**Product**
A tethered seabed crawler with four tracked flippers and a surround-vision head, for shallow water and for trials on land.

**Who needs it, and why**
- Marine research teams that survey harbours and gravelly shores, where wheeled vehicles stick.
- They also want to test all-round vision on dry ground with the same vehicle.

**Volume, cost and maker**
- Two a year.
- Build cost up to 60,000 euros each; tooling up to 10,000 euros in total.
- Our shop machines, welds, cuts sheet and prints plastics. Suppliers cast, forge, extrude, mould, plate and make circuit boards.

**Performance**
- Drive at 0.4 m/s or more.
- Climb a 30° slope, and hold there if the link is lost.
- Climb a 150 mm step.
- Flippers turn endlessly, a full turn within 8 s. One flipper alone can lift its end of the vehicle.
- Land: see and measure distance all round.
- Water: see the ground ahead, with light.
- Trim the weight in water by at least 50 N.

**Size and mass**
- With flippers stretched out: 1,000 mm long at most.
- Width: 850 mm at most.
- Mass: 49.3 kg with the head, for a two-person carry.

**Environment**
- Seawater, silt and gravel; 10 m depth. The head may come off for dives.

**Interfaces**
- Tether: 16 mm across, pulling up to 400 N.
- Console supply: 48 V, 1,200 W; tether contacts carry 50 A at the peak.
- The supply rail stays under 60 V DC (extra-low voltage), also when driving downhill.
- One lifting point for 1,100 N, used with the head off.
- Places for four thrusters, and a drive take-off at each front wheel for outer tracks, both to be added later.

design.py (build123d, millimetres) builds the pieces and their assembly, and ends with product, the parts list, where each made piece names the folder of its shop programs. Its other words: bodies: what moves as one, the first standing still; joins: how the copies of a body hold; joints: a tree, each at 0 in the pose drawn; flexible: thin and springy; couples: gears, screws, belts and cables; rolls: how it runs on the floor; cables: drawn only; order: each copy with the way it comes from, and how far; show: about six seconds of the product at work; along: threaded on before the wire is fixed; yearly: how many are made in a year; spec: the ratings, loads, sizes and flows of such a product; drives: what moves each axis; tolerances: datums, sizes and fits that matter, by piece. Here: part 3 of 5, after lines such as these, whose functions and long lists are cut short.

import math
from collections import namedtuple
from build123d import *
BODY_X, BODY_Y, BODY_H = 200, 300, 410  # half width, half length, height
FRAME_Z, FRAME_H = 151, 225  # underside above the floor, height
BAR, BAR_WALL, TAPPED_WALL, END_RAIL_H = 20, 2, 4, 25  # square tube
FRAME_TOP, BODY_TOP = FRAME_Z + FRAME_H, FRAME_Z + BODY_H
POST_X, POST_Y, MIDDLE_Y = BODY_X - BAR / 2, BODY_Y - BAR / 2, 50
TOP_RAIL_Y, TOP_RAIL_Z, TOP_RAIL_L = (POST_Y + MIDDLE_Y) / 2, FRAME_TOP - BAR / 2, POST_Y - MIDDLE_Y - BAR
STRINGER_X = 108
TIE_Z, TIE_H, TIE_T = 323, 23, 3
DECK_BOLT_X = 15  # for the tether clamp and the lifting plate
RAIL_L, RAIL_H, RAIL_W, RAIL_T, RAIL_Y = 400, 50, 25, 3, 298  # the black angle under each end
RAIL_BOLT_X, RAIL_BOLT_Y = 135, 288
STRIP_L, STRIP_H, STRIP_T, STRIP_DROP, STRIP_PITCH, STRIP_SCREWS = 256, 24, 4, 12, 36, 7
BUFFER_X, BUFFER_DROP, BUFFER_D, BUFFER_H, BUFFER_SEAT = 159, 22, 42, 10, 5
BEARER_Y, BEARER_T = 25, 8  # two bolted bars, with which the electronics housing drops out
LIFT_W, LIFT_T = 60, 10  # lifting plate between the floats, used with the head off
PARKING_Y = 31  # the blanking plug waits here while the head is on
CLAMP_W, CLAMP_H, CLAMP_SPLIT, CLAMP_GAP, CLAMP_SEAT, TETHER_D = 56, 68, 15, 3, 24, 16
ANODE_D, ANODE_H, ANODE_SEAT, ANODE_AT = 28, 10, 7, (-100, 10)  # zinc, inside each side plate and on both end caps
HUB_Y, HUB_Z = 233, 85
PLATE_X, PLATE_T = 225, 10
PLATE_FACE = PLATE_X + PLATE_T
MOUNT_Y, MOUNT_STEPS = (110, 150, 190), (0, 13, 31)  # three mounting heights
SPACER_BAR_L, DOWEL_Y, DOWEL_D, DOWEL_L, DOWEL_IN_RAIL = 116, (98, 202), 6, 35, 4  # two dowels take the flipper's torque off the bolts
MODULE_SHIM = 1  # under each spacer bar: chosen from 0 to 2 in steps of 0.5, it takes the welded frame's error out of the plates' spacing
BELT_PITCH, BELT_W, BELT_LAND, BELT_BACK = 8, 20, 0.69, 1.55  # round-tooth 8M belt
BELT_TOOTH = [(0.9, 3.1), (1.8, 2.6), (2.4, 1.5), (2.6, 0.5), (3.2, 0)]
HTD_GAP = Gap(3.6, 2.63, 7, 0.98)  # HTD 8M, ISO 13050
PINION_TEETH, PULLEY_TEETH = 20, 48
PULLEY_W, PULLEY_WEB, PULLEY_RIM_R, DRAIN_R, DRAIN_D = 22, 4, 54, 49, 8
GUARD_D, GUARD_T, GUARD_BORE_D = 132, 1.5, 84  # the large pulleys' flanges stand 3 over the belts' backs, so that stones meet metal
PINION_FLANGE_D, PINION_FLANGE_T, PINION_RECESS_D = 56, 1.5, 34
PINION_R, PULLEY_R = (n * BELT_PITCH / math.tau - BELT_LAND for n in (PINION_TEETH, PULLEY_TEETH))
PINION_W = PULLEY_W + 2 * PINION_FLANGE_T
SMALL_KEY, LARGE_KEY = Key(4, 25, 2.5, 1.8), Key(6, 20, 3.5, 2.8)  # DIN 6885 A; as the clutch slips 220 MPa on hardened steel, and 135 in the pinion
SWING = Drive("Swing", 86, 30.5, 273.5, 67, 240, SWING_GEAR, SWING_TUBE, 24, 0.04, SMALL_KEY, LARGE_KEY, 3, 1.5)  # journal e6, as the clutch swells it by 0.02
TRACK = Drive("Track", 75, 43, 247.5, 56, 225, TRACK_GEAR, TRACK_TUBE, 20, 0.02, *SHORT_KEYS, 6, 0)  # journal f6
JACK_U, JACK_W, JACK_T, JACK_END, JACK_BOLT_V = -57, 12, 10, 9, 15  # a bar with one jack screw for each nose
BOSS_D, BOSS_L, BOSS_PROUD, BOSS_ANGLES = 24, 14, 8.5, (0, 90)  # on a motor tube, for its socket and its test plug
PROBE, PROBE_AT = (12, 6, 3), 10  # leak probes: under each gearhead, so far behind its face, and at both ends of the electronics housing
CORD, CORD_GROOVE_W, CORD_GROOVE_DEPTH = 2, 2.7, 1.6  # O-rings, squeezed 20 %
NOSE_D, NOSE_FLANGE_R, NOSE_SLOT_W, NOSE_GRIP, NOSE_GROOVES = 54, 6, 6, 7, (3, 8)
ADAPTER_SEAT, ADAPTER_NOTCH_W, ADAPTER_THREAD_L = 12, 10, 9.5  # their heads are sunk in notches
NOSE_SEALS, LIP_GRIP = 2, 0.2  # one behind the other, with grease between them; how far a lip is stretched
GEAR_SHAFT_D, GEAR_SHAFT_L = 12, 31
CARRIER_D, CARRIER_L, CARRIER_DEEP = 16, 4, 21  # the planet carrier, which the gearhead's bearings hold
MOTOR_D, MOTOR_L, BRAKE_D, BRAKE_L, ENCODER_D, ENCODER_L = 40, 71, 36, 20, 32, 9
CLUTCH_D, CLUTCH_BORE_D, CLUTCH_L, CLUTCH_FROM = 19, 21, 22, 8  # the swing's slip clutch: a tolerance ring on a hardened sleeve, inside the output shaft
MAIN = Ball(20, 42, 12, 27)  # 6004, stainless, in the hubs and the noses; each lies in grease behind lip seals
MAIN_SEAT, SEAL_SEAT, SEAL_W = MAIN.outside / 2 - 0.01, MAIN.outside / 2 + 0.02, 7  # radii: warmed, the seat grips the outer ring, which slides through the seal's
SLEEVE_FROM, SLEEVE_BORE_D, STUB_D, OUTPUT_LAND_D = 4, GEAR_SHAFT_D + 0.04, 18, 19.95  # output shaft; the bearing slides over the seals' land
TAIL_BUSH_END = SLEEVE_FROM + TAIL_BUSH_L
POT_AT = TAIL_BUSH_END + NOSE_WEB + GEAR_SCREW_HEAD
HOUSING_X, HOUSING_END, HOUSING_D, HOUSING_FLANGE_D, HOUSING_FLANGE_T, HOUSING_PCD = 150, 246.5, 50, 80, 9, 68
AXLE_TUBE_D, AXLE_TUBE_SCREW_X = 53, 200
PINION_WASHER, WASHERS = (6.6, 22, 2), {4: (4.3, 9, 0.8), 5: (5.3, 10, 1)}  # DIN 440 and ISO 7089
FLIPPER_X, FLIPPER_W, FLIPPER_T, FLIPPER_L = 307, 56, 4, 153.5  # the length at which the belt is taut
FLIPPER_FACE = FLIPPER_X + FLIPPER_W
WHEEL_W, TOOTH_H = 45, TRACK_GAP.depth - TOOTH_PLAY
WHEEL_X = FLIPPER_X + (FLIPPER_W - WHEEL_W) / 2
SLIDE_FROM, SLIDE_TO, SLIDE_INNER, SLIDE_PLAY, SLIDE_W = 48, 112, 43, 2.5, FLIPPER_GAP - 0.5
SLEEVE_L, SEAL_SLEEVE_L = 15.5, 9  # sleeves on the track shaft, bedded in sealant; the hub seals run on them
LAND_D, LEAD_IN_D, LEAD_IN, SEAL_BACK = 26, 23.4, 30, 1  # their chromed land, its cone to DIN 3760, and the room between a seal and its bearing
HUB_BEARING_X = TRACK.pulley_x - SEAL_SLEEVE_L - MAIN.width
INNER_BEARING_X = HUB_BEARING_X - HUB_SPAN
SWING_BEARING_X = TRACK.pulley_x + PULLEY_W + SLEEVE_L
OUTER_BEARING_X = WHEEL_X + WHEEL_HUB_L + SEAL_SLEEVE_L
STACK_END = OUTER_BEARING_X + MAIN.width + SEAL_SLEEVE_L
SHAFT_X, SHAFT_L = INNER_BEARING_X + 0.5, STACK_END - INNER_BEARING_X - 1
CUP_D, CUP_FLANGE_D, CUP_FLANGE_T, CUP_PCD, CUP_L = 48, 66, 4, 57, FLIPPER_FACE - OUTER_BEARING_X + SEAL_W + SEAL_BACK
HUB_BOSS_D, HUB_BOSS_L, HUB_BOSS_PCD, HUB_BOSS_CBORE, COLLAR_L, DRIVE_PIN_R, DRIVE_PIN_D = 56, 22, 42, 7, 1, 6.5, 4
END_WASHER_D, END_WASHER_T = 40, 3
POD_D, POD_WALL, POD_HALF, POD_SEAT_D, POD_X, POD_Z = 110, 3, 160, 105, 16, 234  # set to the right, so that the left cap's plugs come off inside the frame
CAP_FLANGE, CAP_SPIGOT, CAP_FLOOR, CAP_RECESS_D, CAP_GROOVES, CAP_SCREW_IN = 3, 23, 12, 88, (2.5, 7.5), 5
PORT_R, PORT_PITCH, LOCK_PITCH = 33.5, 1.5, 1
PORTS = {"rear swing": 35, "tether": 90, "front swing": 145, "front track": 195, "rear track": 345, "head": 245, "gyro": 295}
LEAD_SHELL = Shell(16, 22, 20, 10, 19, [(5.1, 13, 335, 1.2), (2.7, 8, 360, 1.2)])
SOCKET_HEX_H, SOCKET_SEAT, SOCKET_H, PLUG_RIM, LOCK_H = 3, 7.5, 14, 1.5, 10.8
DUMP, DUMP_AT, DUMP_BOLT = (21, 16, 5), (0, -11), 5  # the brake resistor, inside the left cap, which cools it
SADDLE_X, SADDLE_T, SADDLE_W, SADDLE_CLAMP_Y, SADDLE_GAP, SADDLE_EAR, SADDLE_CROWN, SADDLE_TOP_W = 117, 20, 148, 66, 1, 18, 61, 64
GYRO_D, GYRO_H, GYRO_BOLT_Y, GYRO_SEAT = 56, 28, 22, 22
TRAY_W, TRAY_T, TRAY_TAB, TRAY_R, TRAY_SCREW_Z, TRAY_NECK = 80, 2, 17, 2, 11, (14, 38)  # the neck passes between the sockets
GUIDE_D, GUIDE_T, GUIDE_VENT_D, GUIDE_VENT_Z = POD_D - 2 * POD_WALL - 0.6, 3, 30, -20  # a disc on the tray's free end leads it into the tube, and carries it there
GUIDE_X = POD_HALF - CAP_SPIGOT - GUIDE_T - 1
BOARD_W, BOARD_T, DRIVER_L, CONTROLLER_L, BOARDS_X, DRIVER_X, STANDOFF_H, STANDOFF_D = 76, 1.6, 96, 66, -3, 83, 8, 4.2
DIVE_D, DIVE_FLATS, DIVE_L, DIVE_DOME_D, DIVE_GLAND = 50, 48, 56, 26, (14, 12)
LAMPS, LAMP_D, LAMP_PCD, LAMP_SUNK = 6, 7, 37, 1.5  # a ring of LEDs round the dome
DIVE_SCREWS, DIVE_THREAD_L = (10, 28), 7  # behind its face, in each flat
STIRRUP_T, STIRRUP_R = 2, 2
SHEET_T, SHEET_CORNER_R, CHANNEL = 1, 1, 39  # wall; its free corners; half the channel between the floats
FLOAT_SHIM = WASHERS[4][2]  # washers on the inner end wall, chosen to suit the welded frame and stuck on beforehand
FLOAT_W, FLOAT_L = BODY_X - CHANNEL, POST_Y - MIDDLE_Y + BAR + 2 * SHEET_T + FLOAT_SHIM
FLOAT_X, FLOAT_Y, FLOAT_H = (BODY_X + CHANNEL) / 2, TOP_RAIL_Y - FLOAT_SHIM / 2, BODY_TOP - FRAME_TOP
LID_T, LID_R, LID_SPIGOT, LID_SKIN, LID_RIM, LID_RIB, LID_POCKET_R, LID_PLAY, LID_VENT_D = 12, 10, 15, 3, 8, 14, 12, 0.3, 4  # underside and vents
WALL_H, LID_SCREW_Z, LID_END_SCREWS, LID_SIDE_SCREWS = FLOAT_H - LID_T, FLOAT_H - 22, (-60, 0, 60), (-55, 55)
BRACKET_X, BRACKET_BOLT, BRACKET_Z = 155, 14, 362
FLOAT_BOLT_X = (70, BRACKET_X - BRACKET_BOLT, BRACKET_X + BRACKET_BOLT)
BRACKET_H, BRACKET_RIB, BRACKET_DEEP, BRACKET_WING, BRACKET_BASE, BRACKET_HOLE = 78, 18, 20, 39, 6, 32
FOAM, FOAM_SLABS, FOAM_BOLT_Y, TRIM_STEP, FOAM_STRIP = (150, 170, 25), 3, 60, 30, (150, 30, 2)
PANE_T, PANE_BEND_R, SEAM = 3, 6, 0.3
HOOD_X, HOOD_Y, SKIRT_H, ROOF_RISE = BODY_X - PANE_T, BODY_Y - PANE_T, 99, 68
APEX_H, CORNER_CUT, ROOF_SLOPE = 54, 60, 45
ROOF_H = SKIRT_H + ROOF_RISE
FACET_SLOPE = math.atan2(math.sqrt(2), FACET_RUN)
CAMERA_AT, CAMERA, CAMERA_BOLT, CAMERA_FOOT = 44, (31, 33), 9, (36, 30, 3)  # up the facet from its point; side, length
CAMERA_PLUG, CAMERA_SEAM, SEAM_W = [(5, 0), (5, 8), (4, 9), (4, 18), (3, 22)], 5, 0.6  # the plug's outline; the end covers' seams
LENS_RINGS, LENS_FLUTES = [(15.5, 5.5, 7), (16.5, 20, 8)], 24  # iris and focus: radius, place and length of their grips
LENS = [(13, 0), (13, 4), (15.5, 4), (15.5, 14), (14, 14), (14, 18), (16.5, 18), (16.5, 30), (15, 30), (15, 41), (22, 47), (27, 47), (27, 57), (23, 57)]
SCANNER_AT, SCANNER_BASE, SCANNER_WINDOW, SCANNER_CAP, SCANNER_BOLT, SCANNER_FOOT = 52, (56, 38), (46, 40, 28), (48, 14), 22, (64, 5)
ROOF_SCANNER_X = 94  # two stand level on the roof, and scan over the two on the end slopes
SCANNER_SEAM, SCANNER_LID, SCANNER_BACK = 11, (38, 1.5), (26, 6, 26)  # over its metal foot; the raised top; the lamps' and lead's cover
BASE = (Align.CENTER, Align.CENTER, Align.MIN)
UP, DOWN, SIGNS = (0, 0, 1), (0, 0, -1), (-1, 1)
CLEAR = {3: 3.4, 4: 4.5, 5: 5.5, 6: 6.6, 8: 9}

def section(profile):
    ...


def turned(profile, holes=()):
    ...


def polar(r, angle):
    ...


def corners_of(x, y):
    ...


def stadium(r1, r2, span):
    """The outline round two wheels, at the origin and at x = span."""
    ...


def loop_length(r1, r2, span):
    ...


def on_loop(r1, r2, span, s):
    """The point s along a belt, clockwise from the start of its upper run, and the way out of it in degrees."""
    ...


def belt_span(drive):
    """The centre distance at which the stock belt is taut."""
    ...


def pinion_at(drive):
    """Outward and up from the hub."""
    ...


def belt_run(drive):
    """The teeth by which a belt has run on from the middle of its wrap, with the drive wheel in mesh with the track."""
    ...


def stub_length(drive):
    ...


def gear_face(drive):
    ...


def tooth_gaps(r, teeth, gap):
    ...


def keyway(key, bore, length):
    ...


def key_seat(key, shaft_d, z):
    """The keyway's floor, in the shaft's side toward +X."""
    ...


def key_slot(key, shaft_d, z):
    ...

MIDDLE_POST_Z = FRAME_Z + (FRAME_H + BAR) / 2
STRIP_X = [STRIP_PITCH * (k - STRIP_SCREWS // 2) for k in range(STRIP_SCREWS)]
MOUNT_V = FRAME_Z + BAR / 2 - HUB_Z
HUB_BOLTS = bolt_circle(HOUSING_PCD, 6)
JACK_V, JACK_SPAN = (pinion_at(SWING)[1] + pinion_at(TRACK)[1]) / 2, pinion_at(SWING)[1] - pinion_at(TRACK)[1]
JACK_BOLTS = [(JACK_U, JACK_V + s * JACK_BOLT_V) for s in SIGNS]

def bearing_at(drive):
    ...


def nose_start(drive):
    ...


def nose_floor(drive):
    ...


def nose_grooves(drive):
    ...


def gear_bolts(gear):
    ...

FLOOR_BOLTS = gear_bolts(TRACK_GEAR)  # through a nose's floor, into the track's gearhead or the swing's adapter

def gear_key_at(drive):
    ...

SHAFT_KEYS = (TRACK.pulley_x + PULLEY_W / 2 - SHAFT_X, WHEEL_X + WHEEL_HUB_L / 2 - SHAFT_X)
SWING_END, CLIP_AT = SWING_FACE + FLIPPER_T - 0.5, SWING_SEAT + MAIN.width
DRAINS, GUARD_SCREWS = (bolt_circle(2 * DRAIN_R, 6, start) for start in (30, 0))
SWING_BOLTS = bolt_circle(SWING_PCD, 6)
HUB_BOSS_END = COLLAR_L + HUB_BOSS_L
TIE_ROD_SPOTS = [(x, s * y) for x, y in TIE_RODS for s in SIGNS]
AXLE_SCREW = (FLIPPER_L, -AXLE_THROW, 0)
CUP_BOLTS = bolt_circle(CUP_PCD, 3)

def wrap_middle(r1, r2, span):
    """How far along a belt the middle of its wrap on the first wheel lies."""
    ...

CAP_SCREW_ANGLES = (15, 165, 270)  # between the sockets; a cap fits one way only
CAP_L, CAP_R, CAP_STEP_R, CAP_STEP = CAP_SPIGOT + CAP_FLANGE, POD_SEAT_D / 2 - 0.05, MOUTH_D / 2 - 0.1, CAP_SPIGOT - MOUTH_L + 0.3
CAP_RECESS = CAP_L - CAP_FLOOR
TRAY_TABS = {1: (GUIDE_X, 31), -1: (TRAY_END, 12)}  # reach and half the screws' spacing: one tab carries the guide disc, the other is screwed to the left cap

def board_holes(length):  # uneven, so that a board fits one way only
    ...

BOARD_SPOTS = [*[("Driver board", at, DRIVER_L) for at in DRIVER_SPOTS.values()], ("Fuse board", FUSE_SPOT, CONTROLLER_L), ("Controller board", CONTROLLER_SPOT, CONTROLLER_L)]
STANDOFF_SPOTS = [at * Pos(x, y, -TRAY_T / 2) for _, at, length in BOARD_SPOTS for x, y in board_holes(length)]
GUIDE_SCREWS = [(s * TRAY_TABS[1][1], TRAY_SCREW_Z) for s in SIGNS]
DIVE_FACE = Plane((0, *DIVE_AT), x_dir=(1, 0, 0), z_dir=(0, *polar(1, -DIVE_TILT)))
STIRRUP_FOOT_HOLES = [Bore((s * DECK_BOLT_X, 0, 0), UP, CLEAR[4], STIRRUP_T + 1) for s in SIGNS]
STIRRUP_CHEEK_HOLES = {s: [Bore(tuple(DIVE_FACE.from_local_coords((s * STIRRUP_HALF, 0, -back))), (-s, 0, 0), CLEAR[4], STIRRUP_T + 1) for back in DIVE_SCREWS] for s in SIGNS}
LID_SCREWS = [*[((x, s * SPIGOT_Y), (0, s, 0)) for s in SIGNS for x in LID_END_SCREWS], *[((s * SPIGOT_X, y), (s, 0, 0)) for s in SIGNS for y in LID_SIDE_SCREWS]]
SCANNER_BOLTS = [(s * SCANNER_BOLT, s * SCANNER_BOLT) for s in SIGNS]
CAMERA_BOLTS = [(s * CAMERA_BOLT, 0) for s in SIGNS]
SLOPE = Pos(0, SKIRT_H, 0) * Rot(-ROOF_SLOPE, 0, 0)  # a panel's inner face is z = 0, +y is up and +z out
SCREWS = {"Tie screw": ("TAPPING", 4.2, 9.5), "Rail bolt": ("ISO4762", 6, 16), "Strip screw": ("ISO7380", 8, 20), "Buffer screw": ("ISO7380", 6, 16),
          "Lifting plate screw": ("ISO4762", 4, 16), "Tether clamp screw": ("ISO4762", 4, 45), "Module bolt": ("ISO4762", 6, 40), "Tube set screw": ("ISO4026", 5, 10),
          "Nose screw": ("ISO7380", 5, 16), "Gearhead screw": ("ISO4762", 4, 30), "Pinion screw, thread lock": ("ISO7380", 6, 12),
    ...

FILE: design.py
def make_pinion(drive):
    flange, t = PINION_FLANGE_D / 2, PINION_FLANGE_T
    with BuildPart() as pinion:
        revolve(section([(STUB_D / 2, 0), (flange, 0), (flange, t), (PINION_R, t), (PINION_R, PINION_W - t), (flange, PINION_W - t), (flange, PINION_W),
                         (PINION_RECESS_D / 2, PINION_W, 1), (PINION_RECESS_D / 2, PINION_W - drive.recess), (STUB_D / 2, PINION_W - drive.recess)]), Axis.Z)
        extrude(Pos(0, 0, t) * tooth_gaps(PINION_R, PINION_TEETH, HTD_GAP), PULLEY_W, UP, mode=Mode.SUBTRACT)
        keyway(LARGE_KEY, STUB_D, PINION_W)
    return pinion.part


def make_timing_belt(drive):
    loop = (PULLEY_R + BELT_LAND, PINION_R + BELT_LAND, belt_span(drive))
    pitch = loop_length(*loop) / drive.teeth
    start = wrap_middle(*loop) - belt_run(drive) * pitch
    inside = []
    for k in range(drive.teeth):
        for u, depth in [(-u, depth) for u, depth in BELT_TOOTH[::-1]] + BELT_TOOTH:
            x, y, out = on_loop(*loop, start + k * pitch + u)
            inside.append(Vector(x, y) - Vector(polar(BELT_LAND + depth - 0.04, out)))
    with BuildPart() as belt:
        with BuildSketch():
            add(stadium(loop[0] + BELT_BACK, loop[1] + BELT_BACK, loop[2]))
            add(Face(Wire.make_polygon(inside[::-1])), mode=Mode.SUBTRACT)
        extrude(amount=BELT_W / 2, both=True)
    return belt.part


def motor_length(drive):
    return drive.gear.length + MOTOR_L + BRAKE_L + ENCODER_L


def make_gearmotor(drive):
    """Gearhead, motor, brake and encoder, from the gearhead's face toward -z."""
    gear = drive.gear
    cans = [(gear.d, gear.length), (MOTOR_D, MOTOR_L), (BRAKE_D, BRAKE_L), (ENCODER_D, ENCODER_L)]
    with BuildPart() as unit:
        Cylinder(gear.pilot_d / 2 - 0.02, gear.pilot, align=BASE)
        z = 0
        for d, length in cans:
            z -= length
            revolve(section([(0, z), (d / 2, z, 0.8), (d / 2, z + length, 0.3), (0, z + length)]), Axis.Z)
        Cylinder(GEAR_SHAFT_D / 2 + 0.03, 2 * CARRIER_DEEP, mode=Mode.SUBTRACT)
        with Locations((0, 0, CARRIER_L / 2 - CARRIER_DEEP)):
            Cylinder(CARRIER_D / 2 + 0.03, CARRIER_L + 0.06, mode=Mode.SUBTRACT)
        with Locations(*gear_bolts(gear)):
            Hole(gear.thread / 2, gear.thread_l)
    return unit.part


def make_gearmotor_shaft(drive):
    with BuildPart() as shaft:
        revolve(section([(0, -CARRIER_DEEP), (CARRIER_D / 2, -CARRIER_DEEP), (CARRIER_D / 2, CARRIER_L - CARRIER_DEEP), (GEAR_SHAFT_D / 2, CARRIER_L - CARRIER_DEEP),
                         (GEAR_SHAFT_D / 2, GEAR_SHAFT_L, 0.5), (0, GEAR_SHAFT_L)]), Axis.Z)
        extrude(key_slot(drive.gear_key, GEAR_SHAFT_D, gear_key_at(drive)), GEAR_SHAFT_D, mode=Mode.SUBTRACT)
    return shaft.part


def shell_radii(shell):
    """Of the socket's nose, the plug's body and its rim, and the locking sleeve."""
    return [shell.lock / 2 + more for more in (-3.5, -2, -0.7, 2)]


def arm_height(shell):
    return LOCK_H + 0.2 + shell.arm_d / 2


def make_socket(shell):
    with BuildPart() as socket:
        Cylinder(shell.port / 2, CAP_FLOOR, align=(Align.CENTER, Align.CENTER, Align.MAX))
        with BuildSketch():
            RegularPolygon(shell.hexagon / 2, 6, major_radius=False)
        extrude(amount=SOCKET_HEX_H)
        Cylinder(shell.lock / 2, SOCKET_SEAT, align=BASE)
        Cylinder(shell_radii(shell)[0], SOCKET_H, align=BASE)
        for r, count, sweep, d in shell.contacts:  # the missing contact keys the plug
            with Locations((0, 0, SOCKET_H)), PolarLocations(r, count, angular_range=sweep):
                Hole(d / 2, 6)
    return socket.part


def make_plug(shell, angled=True):
    (nose, body, rim, _), top = shell_radii(shell), arm_height(shell) + shell.arm_d / 2 + 1.5
    bore = nose - 0.16  # the rubber grips and seals on the socket
    with BuildPart() as plug:
        revolve(section([(bore, SOCKET_SEAT), (rim, SOCKET_SEAT), (rim, SOCKET_SEAT + PLUG_RIM), (body, SOCKET_SEAT + PLUG_RIM), (body, top, 1), (0, top), (0, SOCKET_H), (bore, SOCKET_H)]), Axis.Z)
        if angled:
            with Locations(Plane((nose - 0.1, 0, arm_height(shell)), z_dir=(1, 0, 0))):
                Cylinder(shell.arm_d / 2, shell.arm_l - nose + 0.1, align=BASE)
    return plug.part


def make_locking_sleeve(shell):
    (_, body, _, outside), lip = shell_radii(shell), SOCKET_SEAT + PLUG_RIM
    return turned([(shell.lock / 2, SOCKET_HEX_H + 0.3), (outside, SOCKET_HEX_H + 0.3, 0.4), (outside, LOCK_H, 0.8), (body + 0.1, LOCK_H), (body + 0.1, lip), (shell.lock / 2, lip)])


def make_test_plug():
    with BuildPart() as plug:
        Cylinder(LEAD_SHELL.port / 2, CAP_FLOOR, align=(Align.CENTER, Align.CENTER, Align.MAX))
        with BuildSketch():
            RegularPolygon(LEAD_SHELL.hexagon / 2, 6, major_radius=False)
        extrude(amount=2 * SOCKET_HEX_H)
    return plug.part


def make_brake_resistor():
    with BuildPart() as resistor:
        Box(*DUMP, align=BASE)
        with Locations((DUMP_BOLT, 0)):
            Hole(CLEAR[3] / 2)
    return resistor.part


def make_gyro():
    with BuildPart() as gyro:
        Cylinder(GYRO_D / 2, GYRO_H, align=BASE)
        fillet(gyro.edges().group_by(Axis.Z)[-1], 1.5)
        with Locations(*[(0, s * GYRO_BOLT_Y, GYRO_H) for s in SIGNS]):
            CounterBoreHole(CLEAR[4] / 2, 4, GYRO_H - GYRO_SEAT)
    return gyro.part


def make_dive_camera():  # looks along +z from its face
    with BuildPart() as camera:
        revolve(section([(0, 0), (DIVE_D / 2, 0, 1.5), (DIVE_D / 2, -DIVE_L, 1.5), (DIVE_GLAND[0] / 2, -DIVE_L), (DIVE_GLAND[0] / 2, -DIVE_L - DIVE_GLAND[1], 2), (0, -DIVE_L - DIVE_GLAND[1])]), Axis.Z)
        Box(DIVE_FLATS, 2 * DIVE_D, 4 * DIVE_L, mode=Mode.INTERSECT)
        Sphere(DIVE_DOME_D / 2)
        with PolarLocations(LAMP_PCD / 2, LAMPS, 180 / LAMPS):
            Hole(LAMP_D / 2, LAMP_SUNK)
        with Locations(*[Plane((s * DIVE_FLATS / 2, 0, -back), z_dir=(s, 0, 0)) for s in SIGNS for back in DIVE_SCREWS]):
            Hole(2, DIVE_THREAD_L)
    return camera.part


def make_unit(size, bolt_x=None, ports=0):
    """A cased unit on z = 0, with two M3 threads in its base and a row of sockets in its top."""
    with BuildPart() as unit:
        with BuildSketch():
            RectangleRounded(*size[:2], 3)
        extrude(amount=size[2])
        if bolt_x:
            with GridLocations(2 * bolt_x, 0, 2, 1):
                Hole(1.5, 7)
        if ports:
            with Locations((0, 0, size[2])), GridLocations(size[0] / (ports + 1), 0, ports, 1):
                Box(0.7 * size[0] / (ports + 1), min(10, size[1] - 4), 8, mode=Mode.SUBTRACT)
    return unit.part


def seam(plane, side):
    """The groove between two covers of a square case."""
    with BuildSketch(plane) as groove:
        Rectangle(2 * side, 2 * side)
        Rectangle(side - SEAM_W, side - SEAM_W, mode=Mode.SUBTRACT)
    return groove.sketch


def make_camera():  # looks toward -y
    side, length = CAMERA
    with BuildPart() as camera:
        Box(side, length, side, align=BASE)
        chamfer(camera.edges().filter_by(Axis.Y), 2)
        for s in SIGNS:
            extrude(seam(Plane((0, s * (length / 2 - CAMERA_SEAM), side / 2), z_dir=(0, 1, 0), x_dir=(1, 0, 0)), side), SEAM_W / 2, both=True, mode=Mode.SUBTRACT)
        revolve(Plane((0, length / 2, side / 2), z_dir=(0, 1, 0)) * section([(0, 0), *CAMERA_PLUG, (0, CAMERA_PLUG[-1][1])]), Axis((0, 0, side / 2), (0, 1, 0)))
        with Locations(*CAMERA_BOLTS):
            Hole(1.5, 6)
        with Locations(Plane((0, -length / 2, side / 2), z_dir=(0, -1, 0))):
            Cylinder(LENS[0][0] - 0.3, 4, mode=Mode.SUBTRACT, align=(Align.CENTER, Align.CENTER, Align.MAX))  # C mount
    return camera.part


def make_lens():
    rim, front = LENS[-1]
    with BuildPart() as lens:
        with BuildSketch(Plane.XZ):
            with BuildLine():
                Polyline((0, front + 4), (0, -4), (LENS[0][0] - 0.3, -4), (LENS[0][0] - 0.3, 0), *LENS, (rim, front - 2))
                TangentArc((0, front + 4), (rim, front - 2), tangent=(1, 0))
            make_face()
        revolve(axis=Axis.Z)
        for r, z, length in LENS_RINGS:
            with Locations((0, 0, z)), PolarLocations(r, LENS_FLUTES):
                Box(1, 1.5, length, align=BASE, mode=Mode.SUBTRACT)
    return lens.part


def make_rangefinder():  # its blind side is +y
    (side, base), (low_d, high_d, window), (cap, cap_h) = SCANNER_BASE, SCANNER_WINDOW, SCANNER_CAP
    with BuildPart() as scanner:
        Box(side, side, base, align=BASE)
        chamfer(scanner.edges().filter_by(Axis.Z), 4)
        chamfer(scanner.edges().group_by(Axis.Z)[-1], 2)
        extrude(seam(Plane.XY.offset(SCANNER_SEAM), side), SEAM_W, mode=Mode.SUBTRACT)
        with Locations((0, side / 2, SCANNER_SEAM + SEAM_W)):
            Box(*SCANNER_BACK, align=BASE)
        with Locations((0, 0, base)):
            Cone(low_d / 2, high_d / 2, window, align=BASE)
        with Locations((0, cap / 2 - 6, base)):
            Box(22, 12, window, align=BASE)
        with BuildSketch(Plane.XY.offset(base + window)):
            RectangleRounded(cap, cap, 7)
        extrude(amount=cap_h)
        chamfer(scanner.edges().group_by(Axis.Z)[-1], 2)
        with BuildSketch(Plane.XY.offset(base + window + cap_h)):
            RectangleRounded(SCANNER_LID[0], SCANNER_LID[0], 3)
        extrude(amount=SCANNER_LID[1])
        with Locations(*SCANNER_BOLTS):
            Hole(1.5, 7)
    return scanner.part


# ---------------------------------------------------------------- where each copy goes, and in which order
places, bodies, joins, joints, couples, drives, wheels, cables = {}, {"frame": []}, [], [], [], [], [], []
OVER = Rot(180, 0, 0)
PARKING = Pos(0, PARKING_Y, FRAME_TOP + LIFT_T)


def place(name, at, body="frame"):
    places.setdefault(name, []).append(at)
    bodies.setdefault(body, []).append(copy := f"{name}-{len(places[name])}")
    return copy


def point(at, *local):
    return [round(v, 2) + 0 for v in (at * Pos(*local)).position]


def heading(at, local=UP):
    return [round(v, 5) + 0 for v in (at * Pos(local)).position - at.position]


def facing(origin, out, across=None):
    return Plane(origin, x_dir=across, z_dir=out).location


def put(copies, way, travel):
    return {"put": [copies] if isinstance(copies, str) else list(copies), "from": list(way), "travel": travel}


def fit(name, spots, travel, body="frame", way=UP):
    """Places copies that come in together along their own axis."""
    spots = [spots] if isinstance(spots, Location) else spots
    return put([place(name, at, body) for at in spots], heading(spots[0], way), travel)


def drive_in(name, spots, body="frame", deep=0):
    return fit(name, spots, SCREWS[name][2] + 2 + deep, body)


def last(name):
    return f"{name}-{len(places[name])}"


def group(name, steps, way, travel):
    return [{"group": name, "steps": steps}, put("@" + name, way, travel)]


def bearing(kind, at, inner_body, outer_body, seat, way, travel=16):
    rings = [place(f"{kind} bearing inner ring", at, inner_body), place(f"{kind} bearing outer ring", at, outer_body)]
    joins.append([rings[1], seat, "press"])
    return put(rings, heading(at, way), travel)


def press_in(name, at, seat, travel, body="frame"):
    step = fit(name, at, travel, body)
    joins.append([last(name), seat, "press"])
    return step


def fit_anode(at):
    return [fit("Anode", at, 15), drive_in("Anode screw", [at * Pos(0, 0, ANODE_SEAT)])]


def build_frame():
    steps, flat = [], {s: Rot(0, 0, 90 - 90 * s) for s in SIGNS}

    def weld(name, at, way, *others):  # TIG
        steps.append(put(copy := place(name, at), way, 30))
        joins.extend([copy, other, "weld"] for other in others)
        return copy

    def post(x, y, other):
        return weld("Corner post", Pos(x * POST_X, y * POST_Y, FRAME_Z + FRAME_H / 2), (0, y, 0), other)

    side = {-1: weld("Lower side rail", Pos(-POST_X, 0, FRAME_Z + BAR / 2) * flat[-1], UP)}
    corner = {(-1, y): post(-1, y, side[-1]) for y in SIGNS}
    for y in SIGNS:
        corner[1, y] = post(1, y, weld("Lower end rail", Pos(0, y * POST_Y, FRAME_Z + END_RAIL_H / 2) * flat[y], (0, y, 0), corner[-1, y]))
    side[1] = weld("Lower side rail", Pos(POST_X, 0, FRAME_Z + BAR / 2), (1, 0, 0), corner[1, -1], corner[1, 1])
    middle = {(x, y): weld("Middle post", Pos(x * POST_X, y * MIDDLE_Y, MIDDLE_POST_Z) * flat[x], UP, side[x]) for x in SIGNS for y in SIGNS}
    cross = []
    for y in SIGNS:
        cross.append(weld("Cross rail", Pos(0, y * POST_Y, TOP_RAIL_Z) * flat[y], UP, corner[-1, y], corner[1, y]))
        cross.append(weld("Cross rail", Pos(0, y * MIDDLE_Y, TOP_RAIL_Z) * flat[-y], UP, middle[-1, y], middle[1, y]))
        for x in SIGNS:
            weld("Top rail", Pos(x * POST_X, y * TOP_RAIL_Y, TOP_RAIL_Z), UP, corner[x, y], middle[x, y])
    for x in SIGNS:
        weld("Stringer", Pos(x * STRINGER_X, 0, TOP_RAIL_Z - BAR), DOWN, *cross)
    steps[-1]["travel"] = steps[-2]["travel"] = 2 * BODY_Y + 10
    steps[-1]["from"] = steps[-2]["from"] = [0, -1, 0]
    for s in SIGNS:
        tie = facing((s * BODY_X, 0, TIE_Z), (s, 0, 0), (0, 1, 0))
        steps += [fit("Post tie", tie, 10), drive_in("Tie screw", [tie * Pos(k * MIDDLE_Y, 0, TIE_T) for k in SIGNS])]
        rail = flat[s] * Pos(0, RAIL_Y, FRAME_Z) * OVER
        face = rail * Rot(90, 0, 0)
        bolts = [rail * Pos(k * RAIL_BOLT_X, RAIL_Y - RAIL_BOLT_Y, 0) for k in SIGNS]
        buffers = [face * Pos(k * BUFFER_X, BUFFER_DROP, 0) for k in SIGNS]
        steps += [fit("Lower rail", rail, 20), drive_in("Rail bolt", [at * Pos(0, 0, -BAR_WALL) * OVER for at in bolts], deep=END_RAIL_H), fit("Rail nut", [at * Pos(0, 0, RAIL_T) for at in bolts], 15),
                  fit("Rubbing strip", face * Pos(0, STRIP_DROP, 0), 10), drive_in("Strip screw", [face * Pos(x, STRIP_DROP, STRIP_T) for x in STRIP_X]),
                  fit("Strip nut", [face * Pos(x, STRIP_DROP, -RAIL_T) * OVER for x in STRIP_X], 15),
                  fit("Rubber buffer", buffers, 15), drive_in("Buffer screw", [at * Pos(0, 0, BUFFER_SEAT) for at in buffers]),
                  fit("Rail nut", [at * Pos(0, 0, -RAIL_T) * OVER for at in buffers], 12),
                  drive_in("Float screw", [facing((0, s * BODY_Y, TOP_RAIL_Z), (0, s, 0))])]  # keeps the thread for a lamp or camera clean
    deck = Pos(0, 0, FRAME_TOP + LIFT_T)
    return steps + [fit("Lifting plate", Pos(0, 0, FRAME_TOP), 15), drive_in("Lifting plate screw", [deck * Pos(x * DECK_BOLT_X, y * MIDDLE_Y, 0) for x in SIGNS for y in SIGNS]),
                    fit("Eye bolt", deck * Rot(0, 0, 90), 15), fit("Parking socket", PARKING, CAP_FLOOR + 2)]


POD, SADDLES = Pos(POD_X, 0, POD_Z), Pos(0, 0, POD_Z)
CAPS = {s: POD * facing((s * (POD_HALF - CAP_SPIGOT), 0, 0), (s, 0, 0), (0, s, 0)) for s in SIGNS}
GUIDE = POD * facing((GUIDE_X, 0, 0), (1, 0, 0), (0, 1, 0))
BOARD_Z, PROBE_Z = STANDOFF_H - TRAY_T / 2, POD_WALL + 1 + (PROBE[1] - POD_D) / 2
# Each lead leaves its plug away from the cap's middle, but the two lowest, which go up between the others.
sockets = {name: CAPS[-1] * Pos(*polar(PORT_R, a), CAP_L) * Rot(0, 0, 90 if name in ("head", "gyro") else a) for name, a in PORTS.items()}
socket_copies = {}
GYRO_AT = SADDLES * Pos(SADDLE_X, 0, SADDLE_CROWN)


def fit_socket(name):
    kind = "Tether socket" if name == "tether" else "Bulkhead socket"
    step = fit(kind, sockets[name], CAP_FLOOR + 2)
    socket_copies[name] = last(kind)
    return step


def build_housing():
    def cap_steps(name, s):
        return [fit(name, CAPS[s], 30), *[fit("Cap O-ring", CAPS[s] * Pos(0, 0, z + CORD_GROOVE_W / 2), 15, way=DOWN) for z in CAP_GROOVES[::-1]]]

    def stick_probe(face, on):
        step = fit("Housing leak probe", face * Pos(0, PROBE_Z, 0) * OVER, 5)
        joins.append([last("Housing leak probe"), last(on), "glue"])
        return step

    tray = [fit("Tray", POD, 10)]
    for at in STANDOFF_SPOTS:
        tray.append(fit("Board standoff", POD * at, 10, way=DOWN))
        joins.append([last("Board standoff"), last("Tray"), "press"])  # self-clinching
    tray += [*[press_in("Guide nut", GUIDE * Pos(*at, -TRAY_T) * OVER, last("Tray"), 3) for at in GUIDE_SCREWS], fit("Guide disc", GUIDE, 10),
             drive_in("Guide screw", [GUIDE * Pos(*at, GUIDE_T) for at in GUIDE_SCREWS]), stick_probe(GUIDE, "Guide disc")]
    resistor = CAPS[-1] * Pos(*DUMP_AT, CAP_RECESS) * OVER
    rack = [*cap_steps("End cap", -1), *[fit_socket(name) for name in PORTS], stick_probe(CAPS[-1], "End cap"), fit("Brake resistor", resistor, 20),
            drive_in("Resistor screw", [resistor * Pos(DUMP_BOLT, 0, DUMP[2])]), *group("tray", tray, (1, 0, 0), 20),
            drive_in("Tray screw", [CAPS[-1] * Pos(s * TRAY_TABS[-1][1], TRAY_SCREW_Z, CAP_RECESS - TRAY_T) * OVER for s in SIGNS], deep=2 * CAP_RECESS)]
    for name, at, length in BOARD_SPOTS:
        seat = POD * at * Pos(0, 0, BOARD_Z)
        rack += [fit(name, seat, 15), drive_in("Board screw", [seat * Pos(*hole, BOARD_T) for hole in board_holes(length)])]
    blank = [*cap_steps("Blank cap", 1), fit("Test plug", CAPS[1] * Pos(0, PORT_R, CAP_L), CAP_FLOOR + 2)]
    steps = [fit("Housing tube", POD * facing((0, 0, 0), (1, 0, 0), (0, 1, 0)), 10), *group("rack", rack, (-1, 0, 0), 2 * POD_HALF), *group("right cap", blank, (1, 0, 0), 30)]
    steps += [drive_in("Cap screw", [CAPS[s] * Rot(0, 0, a) * facing((POD_D / 2, 0, CAP_SPIGOT - CAP_SCREW_IN), (1, 0, 0))]) for s in SIGNS for a in CAP_SCREW_ANGLES]
    for s in SIGNS:
        steps += fit_anode(CAPS[s] * Pos(0, 0, CAP_L))
        saddle = SADDLES * facing((s * SADDLE_X - SADDLE_T / 2, 0, 0), (1, 0, 0), (0, 1, 0))
        steps += [put(place("Saddle", saddle), DOWN, 60), put(place("Saddle cap", saddle), UP, 60),
                  drive_in("Saddle bolt", [SADDLES * Pos(s * SADDLE_X, k * SADDLE_CLAMP_Y, SADDLE_EAR) for k in SIGNS])]
        joins.extend([last(half), last("Housing tube"), "clamp"] for half in ("Saddle", "Saddle cap"))
    steps += [fit("Gyro", GYRO_AT, 10), drive_in("Gyro screw", [GYRO_AT * Pos(0, s * GYRO_BOLT_Y, GYRO_SEAT) for s in SIGNS])]
    steps += [fit("Housing bearer", [Pos(0, s * BEARER_Y, FRAME_Z - BEARER_T) for s in SIGNS], 15, way=DOWN),
              drive_in("Saddle screw", [Pos(x * SADDLE_X, y * BEARER_Y, FRAME_Z - BEARER_T) * OVER for x in SIGNS for y in SIGNS])]
    return [{"group": "electronics housing", "steps": steps}, {"put": ["@electronics housing"], "path": [[-12, 0, 0], [0, 0, -280]]},
            drive_in("Bearer bolt, thread lock", [Pos(x * POST_X, y * BEARER_Y, FRAME_Z + BAR_WALL) for x in SIGNS for y in SIGNS], deep=BAR)]


# A corner: +z runs outward along the hub from the middle plane, +y is up; hand is 1 if +x points at the nearer end.
Corner = namedtuple("Corner", "name side end hand hub tilt")
ENDS = {-1: "rear", 1: "front"}


def corner(side, end):
    teeth = 7 if (side, end) == (1, -1) else 6  # the flipper's lean, in teeth from the swing belt's line
    return Corner(f"{ENDS[end]} {'right' if side > 0 else 'left'}", side, end, side * end, facing((0, end * HUB_Y, HUB_Z), (side, 0, 0), (0, side, 0)), teeth * 360 / PULLEY_TEETH - SWING.lean)


def motor_axis(c, drive):
    u, v = pinion_at(drive)
    return c.hub * Pos(c.hand * u, v, 0)


def along_belt(c, drive):
    return Rot(0, 0, 90 + c.hand * drive.lean)


def pinion_turn(c, drive):
    """Turns a pinion into mesh with its belt."""
    return along_belt(c, drive) * Rot(0, 0, c.hand * (belt_run(drive) + drive.teeth / 2 % 1) * 360 / PINION_TEETH)


def along_flipper(c):
    return c.hub * Rot(0, 0, 90 - c.hand * c.tilt)


def at_x(frame, x):
    return frame * Pos(0, 0, x)


def build_motor_tube(end, drive):
    u, v = pinion_at(drive)
    name, out = f"{ENDS[end]} {drive.name.lower()} tube", UP if drive is SWING else (0, end, 0)
    tube = facing((0, end * (HUB_Y + u), HUB_Z + v), (-end, 0, 0), out)
    bosses = [tube * facing((0, 0, 0), (*polar(1, a), 0), (0, 0, -end)) for a in BOSS_ANGLES]
    kind, top = "Swing motor tube" if drive is SWING else "Motor tube", drive.tube.d / 2 + BOSS_PROUD
    sockets[name] = at_x(bosses[0], top) * Rot(0, 0, 180 if drive is TRACK or end > 0 else 0)
    steps = [fit(kind, tube, 10)]
    for boss in bosses:
        steps.append(fit("Tube boss", at_x(boss, top - BOSS_L), 20))
        joins.append([last("Tube boss"), last(kind), "weld"])
    steps += [fit_socket(name), fit("Test plug", at_x(bosses[1], top), CAP_FLOOR + 2)]
    return [{"group": name, "steps": steps}, {"put": ["@" + name], "path": [[15, 0, 0], [0, 0, 15], [490, 0, 0]]}]


def build_hub(c):
    """The side plate with the hub housing and the track shaft; it hangs on the spacer bar's dowels while it is bolted."""
    track, shaft, out = f"{c.name} track", along_flipper(c), heading(c.hub)
    hand = Location() if c.hand > 0 else Rot(0, 180, 0)
    housing = place("Hub housing", at_x(c.hub, HOUSING_X))
    steps = [put(housing, out, 10), bearing("Main", at_x(shaft, INNER_BEARING_X), track, "frame", housing, DOWN, 30), fit("Track shaft", at_x(shaft, SHAFT_X), 85, track),
             bearing("Main", at_x(shaft, HUB_BEARING_X), track, "frame", housing, UP, 140), press_in("Hub seal", at_x(c.hub, HOUSING_END - SEAL_W), housing, 125),
             fit("End washer", at_x(shaft, INNER_BEARING_X) * OVER, 20, track),
             drive_in("Shaft end screw, thread lock", [at_x(shaft, INNER_BEARING_X - COLLAR_L - END_WASHER_T) * OVER], track, 12), fit("Sealing cap", at_x(c.hub, HOUSING_X), 10, way=DOWN),
             put(place("Side plate", at_x(c.hub, PLATE_X if c.hand > 0 else PLATE_FACE) * hand), out, 140), fit("Hub washer", [c.hub * Pos(*at, PLATE_FACE) for at in HUB_BOLTS], 5),
             drive_in("Hub bolt", [c.hub * Pos(*at, PLATE_FACE + WASHERS[5][2]) for at in HUB_BOLTS]),
             put(place("Jack bar", c.hub * Pos(c.hand * JACK_U, JACK_V, PLATE_FACE + JACK_T / 2) * hand), out, 10),
             drive_in("Jack bar screw", [c.hub * Pos(c.hand * u, v, PLATE_FACE + JACK_T) for u, v in JACK_BOLTS]), *fit_anode(c.hub * Pos(c.hand * ANODE_AT[0], ANODE_AT[1], PLATE_X) * OVER)]
    joins.append([last("Sealing cap"), housing, "press"])
    mounts, dowels = ([c.hub * Pos(c.hand * (y - HUB_Y), MOUNT_V, 0) for y in row] for row in (MOUNT_Y, DOWEL_Y))
    bar = [fit("Spacer bar", at_x(mounts[1], BODY_X + MODULE_SHIM), 10), *[press_in("Module dowel", at_x(at, BODY_X - DOWEL_IN_RAIL), last("Spacer bar"), DOWEL_L) for at in dowels],
           fit("Module shim", at_x(mounts[1], BODY_X), 10, way=DOWN)]
    return [*group(f"{c.name} spacer", bar, out, 15), *group(f"{c.name} hub", steps, out, 100), drive_in("Module bolt", [at_x(at, BODY_X - BAR_WALL) * OVER for at in mounts], deep=BAR)]


def screw_axle_tube(c):
    return [drive_in("Axle tube screw", [c.hub * facing((s * AXLE_TUBE_D / 2, 0, AXLE_TUBE_SCREW_X), (s, 0, 0))]) for s in SIGNS]


motors = {}

def build_cartridge(c, drive):
    """A gearmotor on its nose, with output shaft, bearings and seals."""
    kind, body, axis = drive.name, f"{c.name} {drive.name.lower()} pinion", motor_axis(c, drive)
    face = at_x(axis, gear_face(drive))
    turning, out, seat = face * pinion_turn(c, drive), heading(face), bearing_at(drive)
    bush, key, probe, cord = ("Swing bush", "Small key", "Swing leak probe", "Swing nose O-ring") if drive is SWING else ("Output bush", "Track gear key", "Tube leak probe", "Nose O-ring")
    nose = place(f"{kind} nose", face)
    mount, screw, head_at = (place("Gearhead adapter", face), "Swing gearhead screw", ADAPTER_SEAT) if drive is SWING else (nose, "Gearhead screw", TAIL_BUSH_END)
    motor = motors[c.name, kind] = [place(f"{kind} gearmotor", face), place(f"{kind} gearmotor shaft", turning, body)]
    geared = [put(motor, out, 10), fit(key, turning * key_seat(drive.gear_key, GEAR_SHAFT_D, gear_key_at(drive)).location, 6, body), fit(probe, face, 6, way=(0, -1, 0))]
    joins.append([last(probe), motor[0], "glue"])
    steps = [put(mount, out, 10), press_in(bush, at_x(face, SLEEVE_FROM), mount, drive.nose_l), *group(f"{body} motor", geared, heading(face, DOWN), GEAR_SHAFT_L + 4),
             drive_in(screw, [face * Pos(*at, head_at) for at in gear_bolts(drive.gear)], deep=drive.nose_l - head_at)]
    if drive is SWING:
        steps = [put(nose, out, 10), *group(f"{body} adapter", steps, heading(face, DOWN), GEAR_SHAFT_L),
                 drive_in("Adapter screw", [face * Pos(*at, nose_floor(drive)) for at in FLOOR_BOLTS], deep=drive.nose_l - nose_floor(drive))]
    output = [fit(f"{kind} output shaft", turning, 10, body), bearing("Output", at_x(face, seat), body, "frame", nose, UP, drive.nose_l),
              fit("Shaft circlip", at_x(turning, seat + MAIN.width), drive.nose_l, body)]
    joins.append([last("Output bearing inner ring"), last(f"{kind} output shaft"), "press"])  # a light drive fit, k5, drawn size on size
    if drive is SWING:  # the potentiometer turns with the output shaft, so that it follows the flipper when the clutch slips
        steps.append(put([place("Potentiometer", at_x(face, POT_AT)), place("Potentiometer rotor", at_x(turning, POT_AT), body)], out, drive.nose_l))
        clutch = [fit("Clutch sleeve", turning, 10, body), fit("Tolerance ring", at_x(turning, CLUTCH_FROM), GEAR_SHAFT_L, body)]
        output += group(f"{body} clutch", clutch, heading(face, DOWN), GEAR_SHAFT_L)
        joins.extend([last("Tolerance ring"), last(other), "press"] for other in ("Clutch sleeve", "Swing output shaft"))
    steps += [*group(f"{body} shaft", output, out, drive.nose_l), fit("Circlip", at_x(face, seat + MAIN.width), 42),
              *[press_in("Lip seal", at_x(face, drive.nose_l - k * SEAL_W), nose, 42) for k in range(NOSE_SEALS, 0, -1)],
              *[fit(cord, at_x(face, z + CORD_GROOVE_W / 2), motor_length(drive) + nose_start(drive) + 15, way=DOWN) for z in nose_grooves(drive)[::-1]]]
    joints.append({"name": body, "type": "hinge", "on": "frame", "moves": body, "at": point(face, 0, 0, seat + MAIN.width / 2), "axis": [1, 0, 0]})
    washers = [axis * Pos(u - c.hand * drive.reserve, v, PLATE_FACE + NOSE_GRIP) for u, v in corners_of(*drive.tube.bolt)]
    return [*group(f"{body} cartridge", steps, out, motor_length(drive) + drive.nose_l), fit("Nose washer", washers, 5), drive_in("Nose screw", [at_x(at, WASHERS[5][2]) for at in washers])]


def tighten_belt(c, drive):
    """The jack screw pushes the nose away from the hub; then the set screw keeps the tube from turning."""
    axis = motor_axis(c, drive)
    tip = axis * facing((c.hand * drive.tube.flange_l / 2, 0, PLATE_FACE + JACK_T / 2), (c.hand, 0, 0), (0, 1, 0))
    reach = JACK_U + JACK_W / 2 - pinion_at(drive)[0] - drive.tube.flange_l / 2
    seat = axis * facing((-c.hand * drive.tube.d / 2, 0, PLATE_X + PLATE_T / 2), (-c.hand, 0, 0))
    screw = [fit("Jack screw", at_x(tip, SCREWS["Jack screw"][2]), 10), fit("Jack nut", at_x(tip, reach), 30, way=DOWN)]
    return [*group(f"{c.name} {drive.name.lower()} jack", screw, heading(tip), 30), fit("Tube set screw", at_x(seat, SCREWS["Tube set screw"][2]), 18)]


def build_belt_drive(c, drive, pulley, pulley_body):
    """The belt is looped over the pinion, and both slide on together; then the large pulley gets its outer flange."""
    joint, line = f"{c.name} {drive.name.lower()}", at_x(c.hub, drive.pulley_x + PULLEY_W / 2) * along_belt(c, drive)
    body, seat = f"{joint} pinion", at_x(motor_axis(c, drive), drive.pulley_x - PINION_FLANGE_T) * pinion_turn(c, drive)
    (kind, key), floor, web = ("Pinion", "Large key") if drive is SWING else ("Track pinion", "Track pinion key"), PINION_W - drive.recess, at_x(along_flipper(c), drive.pulley_x + PULLEY_W)
    pinion, belt = place(kind, seat, body), place(f"{drive.name} timing belt", line * (OVER if c.hand < 0 else Location()))
    couples.append({"follows": body, "drive": joint, "between": [pinion, pulley], "belt": belt})
    return [fit(key, seat * key_seat(drive.pinion_key, STUB_D, stub_length(drive) / 2).location, 8, body),
            *group(f"{joint} belt", [put(pinion, heading(seat), 10), {"put": [belt], "path": [heading(line, (60, 0, 0)), heading(line, (0, 0, 30))]}], heading(seat), 120),
            fit("Pinion washer", at_x(seat, floor), 10, body), drive_in("Pinion screw, thread lock", [at_x(seat, floor + PINION_WASHER[2])], body),
            fit("Pulley flange", web, 100, pulley_body), drive_in("Flange screw, thread lock", [web * Pos(*at, GUARD_T) for at in GUARD_SCREWS], pulley_body), *tighten_belt(c, drive)]


def build_corner(c):
    track, flipper, idler, swing, out = f"{c.name} track", f"{c.name} flipper", f"{c.name} idler", f"{c.name} swing", heading(c.hub)
    shaft = arm = along_flipper(c)
    tip, middle = arm * Pos(FLIPPER_L, 0, 0), at_x(arm, FLIPPER_X + FLIPPER_W / 2)
    keys = [at_x(shaft, SHAFT_X) * key_seat(LARGE_KEY, MAIN.bore, z).location for z in SHAFT_KEYS]
    steps = [fit("Seal sleeve", at_x(shaft, HUB_BEARING_X + MAIN.width), 125, track), fit("Large key", keys[0], 8, track), fit("Track pulley", at_x(shaft, TRACK.pulley_x), 120, track),
             *build_belt_drive(c, TRACK, last("Track pulley"), track), fit("Spacer sleeve", at_x(shaft, SWING_BEARING_X) * OVER, 100, track, DOWN)]

    pulley = place("Swing pulley", at_x(arm, SWING.pulley_x), flipper)
    half = [put(pulley, out, 10), bearing("Main", at_x(arm, SWING_BEARING_X), track, flipper, pulley, UP, 30), fit("Circlip", at_x(arm, SWING.pulley_x + CLIP_AT), 15, flipper),
            *[press_in("Hub seal", at, pulley, 10, flipper) for at in (at_x(arm, SWING.pulley_x + SEAL_W) * OVER, at_x(arm, SWING.pulley_x + SWING_END - SEAL_W))]]
    steps += [*group(f"{flipper} hub", half, out, 90), *build_belt_drive(c, SWING, pulley, flipper)]
    screws = [arm * Pos(*at, 0) for at in TIE_ROD_SPOTS], [arm * Pos(AXLE_SCREW)]
    inner = [fit("Inner plate", at_x(arm, FLIPPER_X), 10, flipper), fit("Plate spacer", [at_x(at, FLIPPER_X + FLIPPER_T) for at in screws[0]], 10, flipper),
             fit("Idler axle", at_x(tip, FLIPPER_X + FLIPPER_T) * Rot(0, 0, 90), 10, flipper),
             *[drive_in(name, [at_x(at, FLIPPER_X) * OVER for at in spots], flipper) for name, spots in zip(("Spacer screw, thread lock", "Axle screw, thread lock"), screws)]]
    steps += [*group(f"{flipper} inner half", inner, out, 70), drive_in("Swing pulley screw, thread lock", [arm * Pos(*at, FLIPPER_X + FLIPPER_T) for at in SWING_BOLTS], flipper),
              fit("Spacer sleeve", at_x(shaft, WHEEL_X - SLEEVE_L), 70, track), fit("Large key", keys[1], 8, track)]

    roller = [fit("Idler", at_x(tip, WHEEL_X), 10, idler),
              *[press_in("Idler bush", at, last("Idler"), 15, idler) for at in (at_x(tip, WHEEL_X) * OVER, at_x(tip, WHEEL_X + WHEEL_W))]]
    band = middle * (OVER if c.hand > 0 else Location())
    ply, belt = place("Cord ply", band, flipper), place("Track belt", band, flipper)
    joins.append([belt, ply, "overmould"])
    steps += [fit("Drive wheel", at_x(shaft, WHEEL_X), 60, track), *group(idler, roller, out, 60),
              put([place("Belt slide", middle * turn * Pos(0, 0, -SLIDE_W / 2), flipper) for turn in (Location(), OVER)], out, 60),
              *group(f"{track} band", [put(ply, out, 10), put(belt, out, 70)], out, 70), fit("Seal sleeve", at_x(shaft, OUTER_BEARING_X) * OVER, 35, track, DOWN)]

    outer = [fit("Outer plate", at_x(arm, FLIPPER_FACE - FLIPPER_T), 10, flipper), fit("Bearing cup", at_x(arm, FLIPPER_FACE - CUP_L), 10, flipper, DOWN),
             drive_in("Cup screw, thread lock", [arm * Pos(*at, FLIPPER_FACE - FLIPPER_T - CUP_FLANGE_T) * OVER for at in CUP_BOLTS], flipper),
             bearing("Main", at_x(arm, OUTER_BEARING_X), track, flipper, last("Bearing cup"), DOWN, 25),
             *[press_in("Hub seal", at, last("Bearing cup"), 10, flipper) for at in (at_x(arm, OUTER_BEARING_X - SEAL_BACK) * OVER, at_x(arm, FLIPPER_FACE - SEAL_W))]]
    steps += [*group(f"{flipper} outer half", outer, out, 35), fit("Seal sleeve", at_x(shaft, STACK_END - SEAL_SLEEVE_L), 12, track),
              *[drive_in(name, [at_x(at, FLIPPER_FACE) for at in spots], flipper) for name, spots in zip(("Spacer screw, thread lock", "Axle screw, thread lock"), screws)]]
    if c.end > 0:
        steps += [fit("Drive pin", shaft * Pos(-DRIVE_PIN_R, 0, STACK_END - 5.5), 12, track), fit("Hub boss", at_x(shaft, STACK_END), 10, track),
                  drive_in("Hub boss screw, thread lock", [at_x(shaft, STACK_END + HUB_BOSS_END - HUB_BOSS_CBORE)], track)]
    else:
        steps += [fit("End washer", at_x(shaft, STACK_END), 10, track), drive_in("Shaft end screw, thread lock", [at_x(shaft, STACK_END + COLLAR_L + END_WASHER_T)], track)]

    joints.extend([{"name": track, "type": "hinge", "on": "frame", "moves": track, "at": point(c.hub, 0, 0, HUB_BEARING_X + MAIN.width / 2), "axis": [1, 0, 0]},
                   {"name": swing, "type": "hinge", "on": "frame", "moves": flipper, "at": point(c.hub, 0, 0, SWING_BEARING_X + MAIN.width / 2), "axis": [1, 0, 0], "range": [-180, 180]},  # nothing stops it: the range is the controller's
                   {"name": idler, "type": "hinge", "on": flipper, "moves": idler, "at": point(tip, 0, 0, FLIPPER_X + FLIPPER_W / 2), "axis": [1, 0, 0]}])
    couples.append({"follows": idler, "drive": track, "between": [last("Idler"), last("Drive wheel")], "belt": belt})  # it also turns when the flipper swings about a still wheel
    # Swing: the driver's limit of 3.5 A gives the peak, with 34 N m at the gearhead. A blow slips the clutch at 36 to 42 N m: under the gearhead's 45, and 1,650 N in a belt for 2,000.
    # Track: 0.187 N m x 32 x 0.75 x 2.4, the peak at 7.5 A with 10.5 N m at the gearhead, and 0.5 m/s at 4,930 r/min; the four brakes hold 430 N, or a slope of 50 degrees.
    drives.extend([{"joint": swing, "by": motors[c.name, SWING.name], "rated": 60, "peak": 80, "speed": 60, "brake": True},
                   {"joint": track, "by": motors[c.name, TRACK.name], "rated": 10, "peak": 25, "speed": 385, "brake": True}])
    wheels.append([track, last("Drive wheel")])
    return steps


def build_module(end):
    """The left plate and its cartridges hold the three tubes while the right plate goes on."""
    left, right = (corner(side, end) for side in SIGNS)
    return [*build_hub(left), *[step for drive in (TRACK, SWING) for step in (*build_motor_tube(end, drive), *build_cartridge(left, drive))],
            fit("Axle tube", facing((0, end * HUB_Y, HUB_Z), (1, 0, 0), UP), 80), *screw_axle_tube(left),
            *build_hub(right), *screw_axle_tube(right), *build_cartridge(right, TRACK), *build_cartridge(right, SWING), *build_corner(left), *build_corner(right)]


def build_harness():
    def lock(plug, sleeve, at, socket, by_post=False):
        pair = [place(plug, at), place(sleeve, at)]
        joins.append([pair[0], socket, "press"])  # its rubber seals on the socket; the sleeve holds it
        return {"put": pair, "path": [heading(at, move) for move in ((0, 0, SOCKET_H - SOCKET_HEX_H), (-25, 0, 0), (0, 0, 50))]} if by_post else put(pair, heading(at), 10)

    steps = [lock(*(("Tether plug", "Tether locking sleeve") if name == "tether" else ("Cable plug", "Locking sleeve")), at, socket_copies[name], name.endswith("track")) for name, at in sockets.items()]
    steps.append(lock("Blanking plug", "Blanking plug sleeve", PARKING, last("Parking socket")))
    clamp = facing((0, BAR - BODY_Y, FRAME_TOP), (0, -1, 0), (1, 0, 0))
    return steps + [put(place("Tether clamp base", clamp), UP, 10), put(place("Tether clamp cap", clamp * Pos(0, CLAMP_SPLIT, 0)), UP, 10),
                    drive_in("Tether clamp screw", [Pos(s * DECK_BOLT_X, -POST_Y, FRAME_TOP + CLAMP_SPLIT + CLAMP_SEAT) for s in SIGNS])]


STIRRUP = Pos(0, POST_Y, FRAME_TOP)
DIVE_SEAT = STIRRUP * DIVE_FACE.location


def build_dive_camera():
    return [fit("Camera stirrup", STIRRUP, 10), drive_in("Stirrup screw, thread lock", [STIRRUP * Pos(hole.at) * Pos(0, 0, STIRRUP_T) for hole in STIRRUP_FOOT_HOLES]),
            put(place("Dive camera", DIVE_SEAT), UP, DIVE_D),
            *[drive_in("Stirrup screw, thread lock", [STIRRUP * facing(hole.at, (s, 0, 0)) for hole in holes]) for s, holes in STIRRUP_CHEEK_HOLES.items()]]


def build_float(x, y):
    seat = Pos(x * FLOAT_X, y * FLOAT_Y, FRAME_TOP)
    lid, below = seat * Pos(0, 0, WALL_H), WALL_H - LID_SPIGOT - FOAM_SLABS * FOAM[2]
    ends = [place("Float end", seat * facing((0, s * (FLOAT_L - SHEET_T) / 2, 0), (0, -x, 0), (x, 0, 0))) for s in SIGNS]
    sides = [place("Float side", seat * facing((s * (FLOAT_W - SHEET_T) / 2, 0, 0), (1, 0, 0), (0, 1, 0))) for s in SIGNS]
    joins.extend([end, side, "weld"] for end in ends for side in sides)  # TIG, dressed flush
    steps = [put(ends[0], UP, 10), put(sides, (0, 1, 0), 10), put(ends[1], (0, 1, 0), 10), fit("Float lid", lid, 25)]
    for way in dict.fromkeys(out for _, out in LID_SCREWS):
        steps.append(drive_in("Lid screw", [seat * facing((*at, LID_SCREW_Z), out) * Pos(0, 0, SHEET_T + LID_PLAY) for at, out in LID_SCREWS if out == way]))
    steps += [fit("Foam slab", seat * Pos(0, 0, below + k * FOAM[2]), FLOAT_H, way=DOWN) for k in reversed(range(FOAM_SLABS))]
    steps += [fit("Foam strip", seat * Pos(0, 0, below - FOAM_STRIP[2]), FLOAT_H, way=DOWN), drive_in("Foam bolt", [seat * Pos(0, s * FOAM_BOLT_Y, below - FOAM_STRIP[2]) * OVER for s in SIGNS])]
    walls = {s: [facing((x * at, y * (FLOAT_Y + s * FLOAT_L / 2), TOP_RAIL_Z), (0, s * y, 0)) for at in FLOAT_BOLT_X] for s in SIGNS}
    shims = [place("Float shim", at_x(at, -SHEET_T - FLOAT_SHIM)) for at in walls[-1]]
    joins.extend([shim, ends[y < 0], "glue"] for shim in shims)
    return [*group(f"float {len(places['Float lid'])}", [*steps, put(shims, (0, y, 0), 10)], UP, 30), drive_in("Float screw", walls[-1]), drive_in("Float screw", walls[1][:1]),
            fit("Thruster bracket", facing((x * BRACKET_X, y * (BODY_Y + SHEET_T), BRACKET_Z), (0, y, 0), (-y, 0, 0)), 10), drive_in("Bracket screw", [at_x(at, BRACKET_BASE) for at in walls[1][1:]])]


HEAD = Pos(0, 0, BODY_TOP)
DECK = at_x(HEAD, PANE_T)
PANELS = {(x, y): HEAD * facing((x * HOOD_X, y * HOOD_Y, 0), (x, y, 0), (-y, x, 0)) for x, y in ((1, 0), (-1, 0), (0, -1), (0, 1))}
DIAGONALS = {(x, y): HEAD * facing((x * HOOD_X, y * HOOD_Y, APEX_H), (x, y, 0), (-y, x, 0)) for x in SIGNS for y in SIGNS}
FACETS = {key: at * Rot(math.degrees(FACET_SLOPE) - 90, 0, 0) for key, at in DIAGONALS.items()}
CAMERA_SEATS = {key: at * Pos(0, CAMERA_AT, PANE_T + CAMERA_FOOT[2]) for key, at in FACETS.items()}
SCANNER_SEATS = {**{(x, 0): facing((x * ROOF_SCANNER_X, 0, BODY_TOP + ROOF_H + PANE_T + SCANNER_FOOT[1]), UP, (0, x, 0)) for x in SIGNS},  # blind sides inward
                 **{(x, y): at * SLOPE * Pos(0, SCANNER_AT, PANE_T + SCANNER_FOOT[1]) for (x, y), at in PANELS.items() if y}}
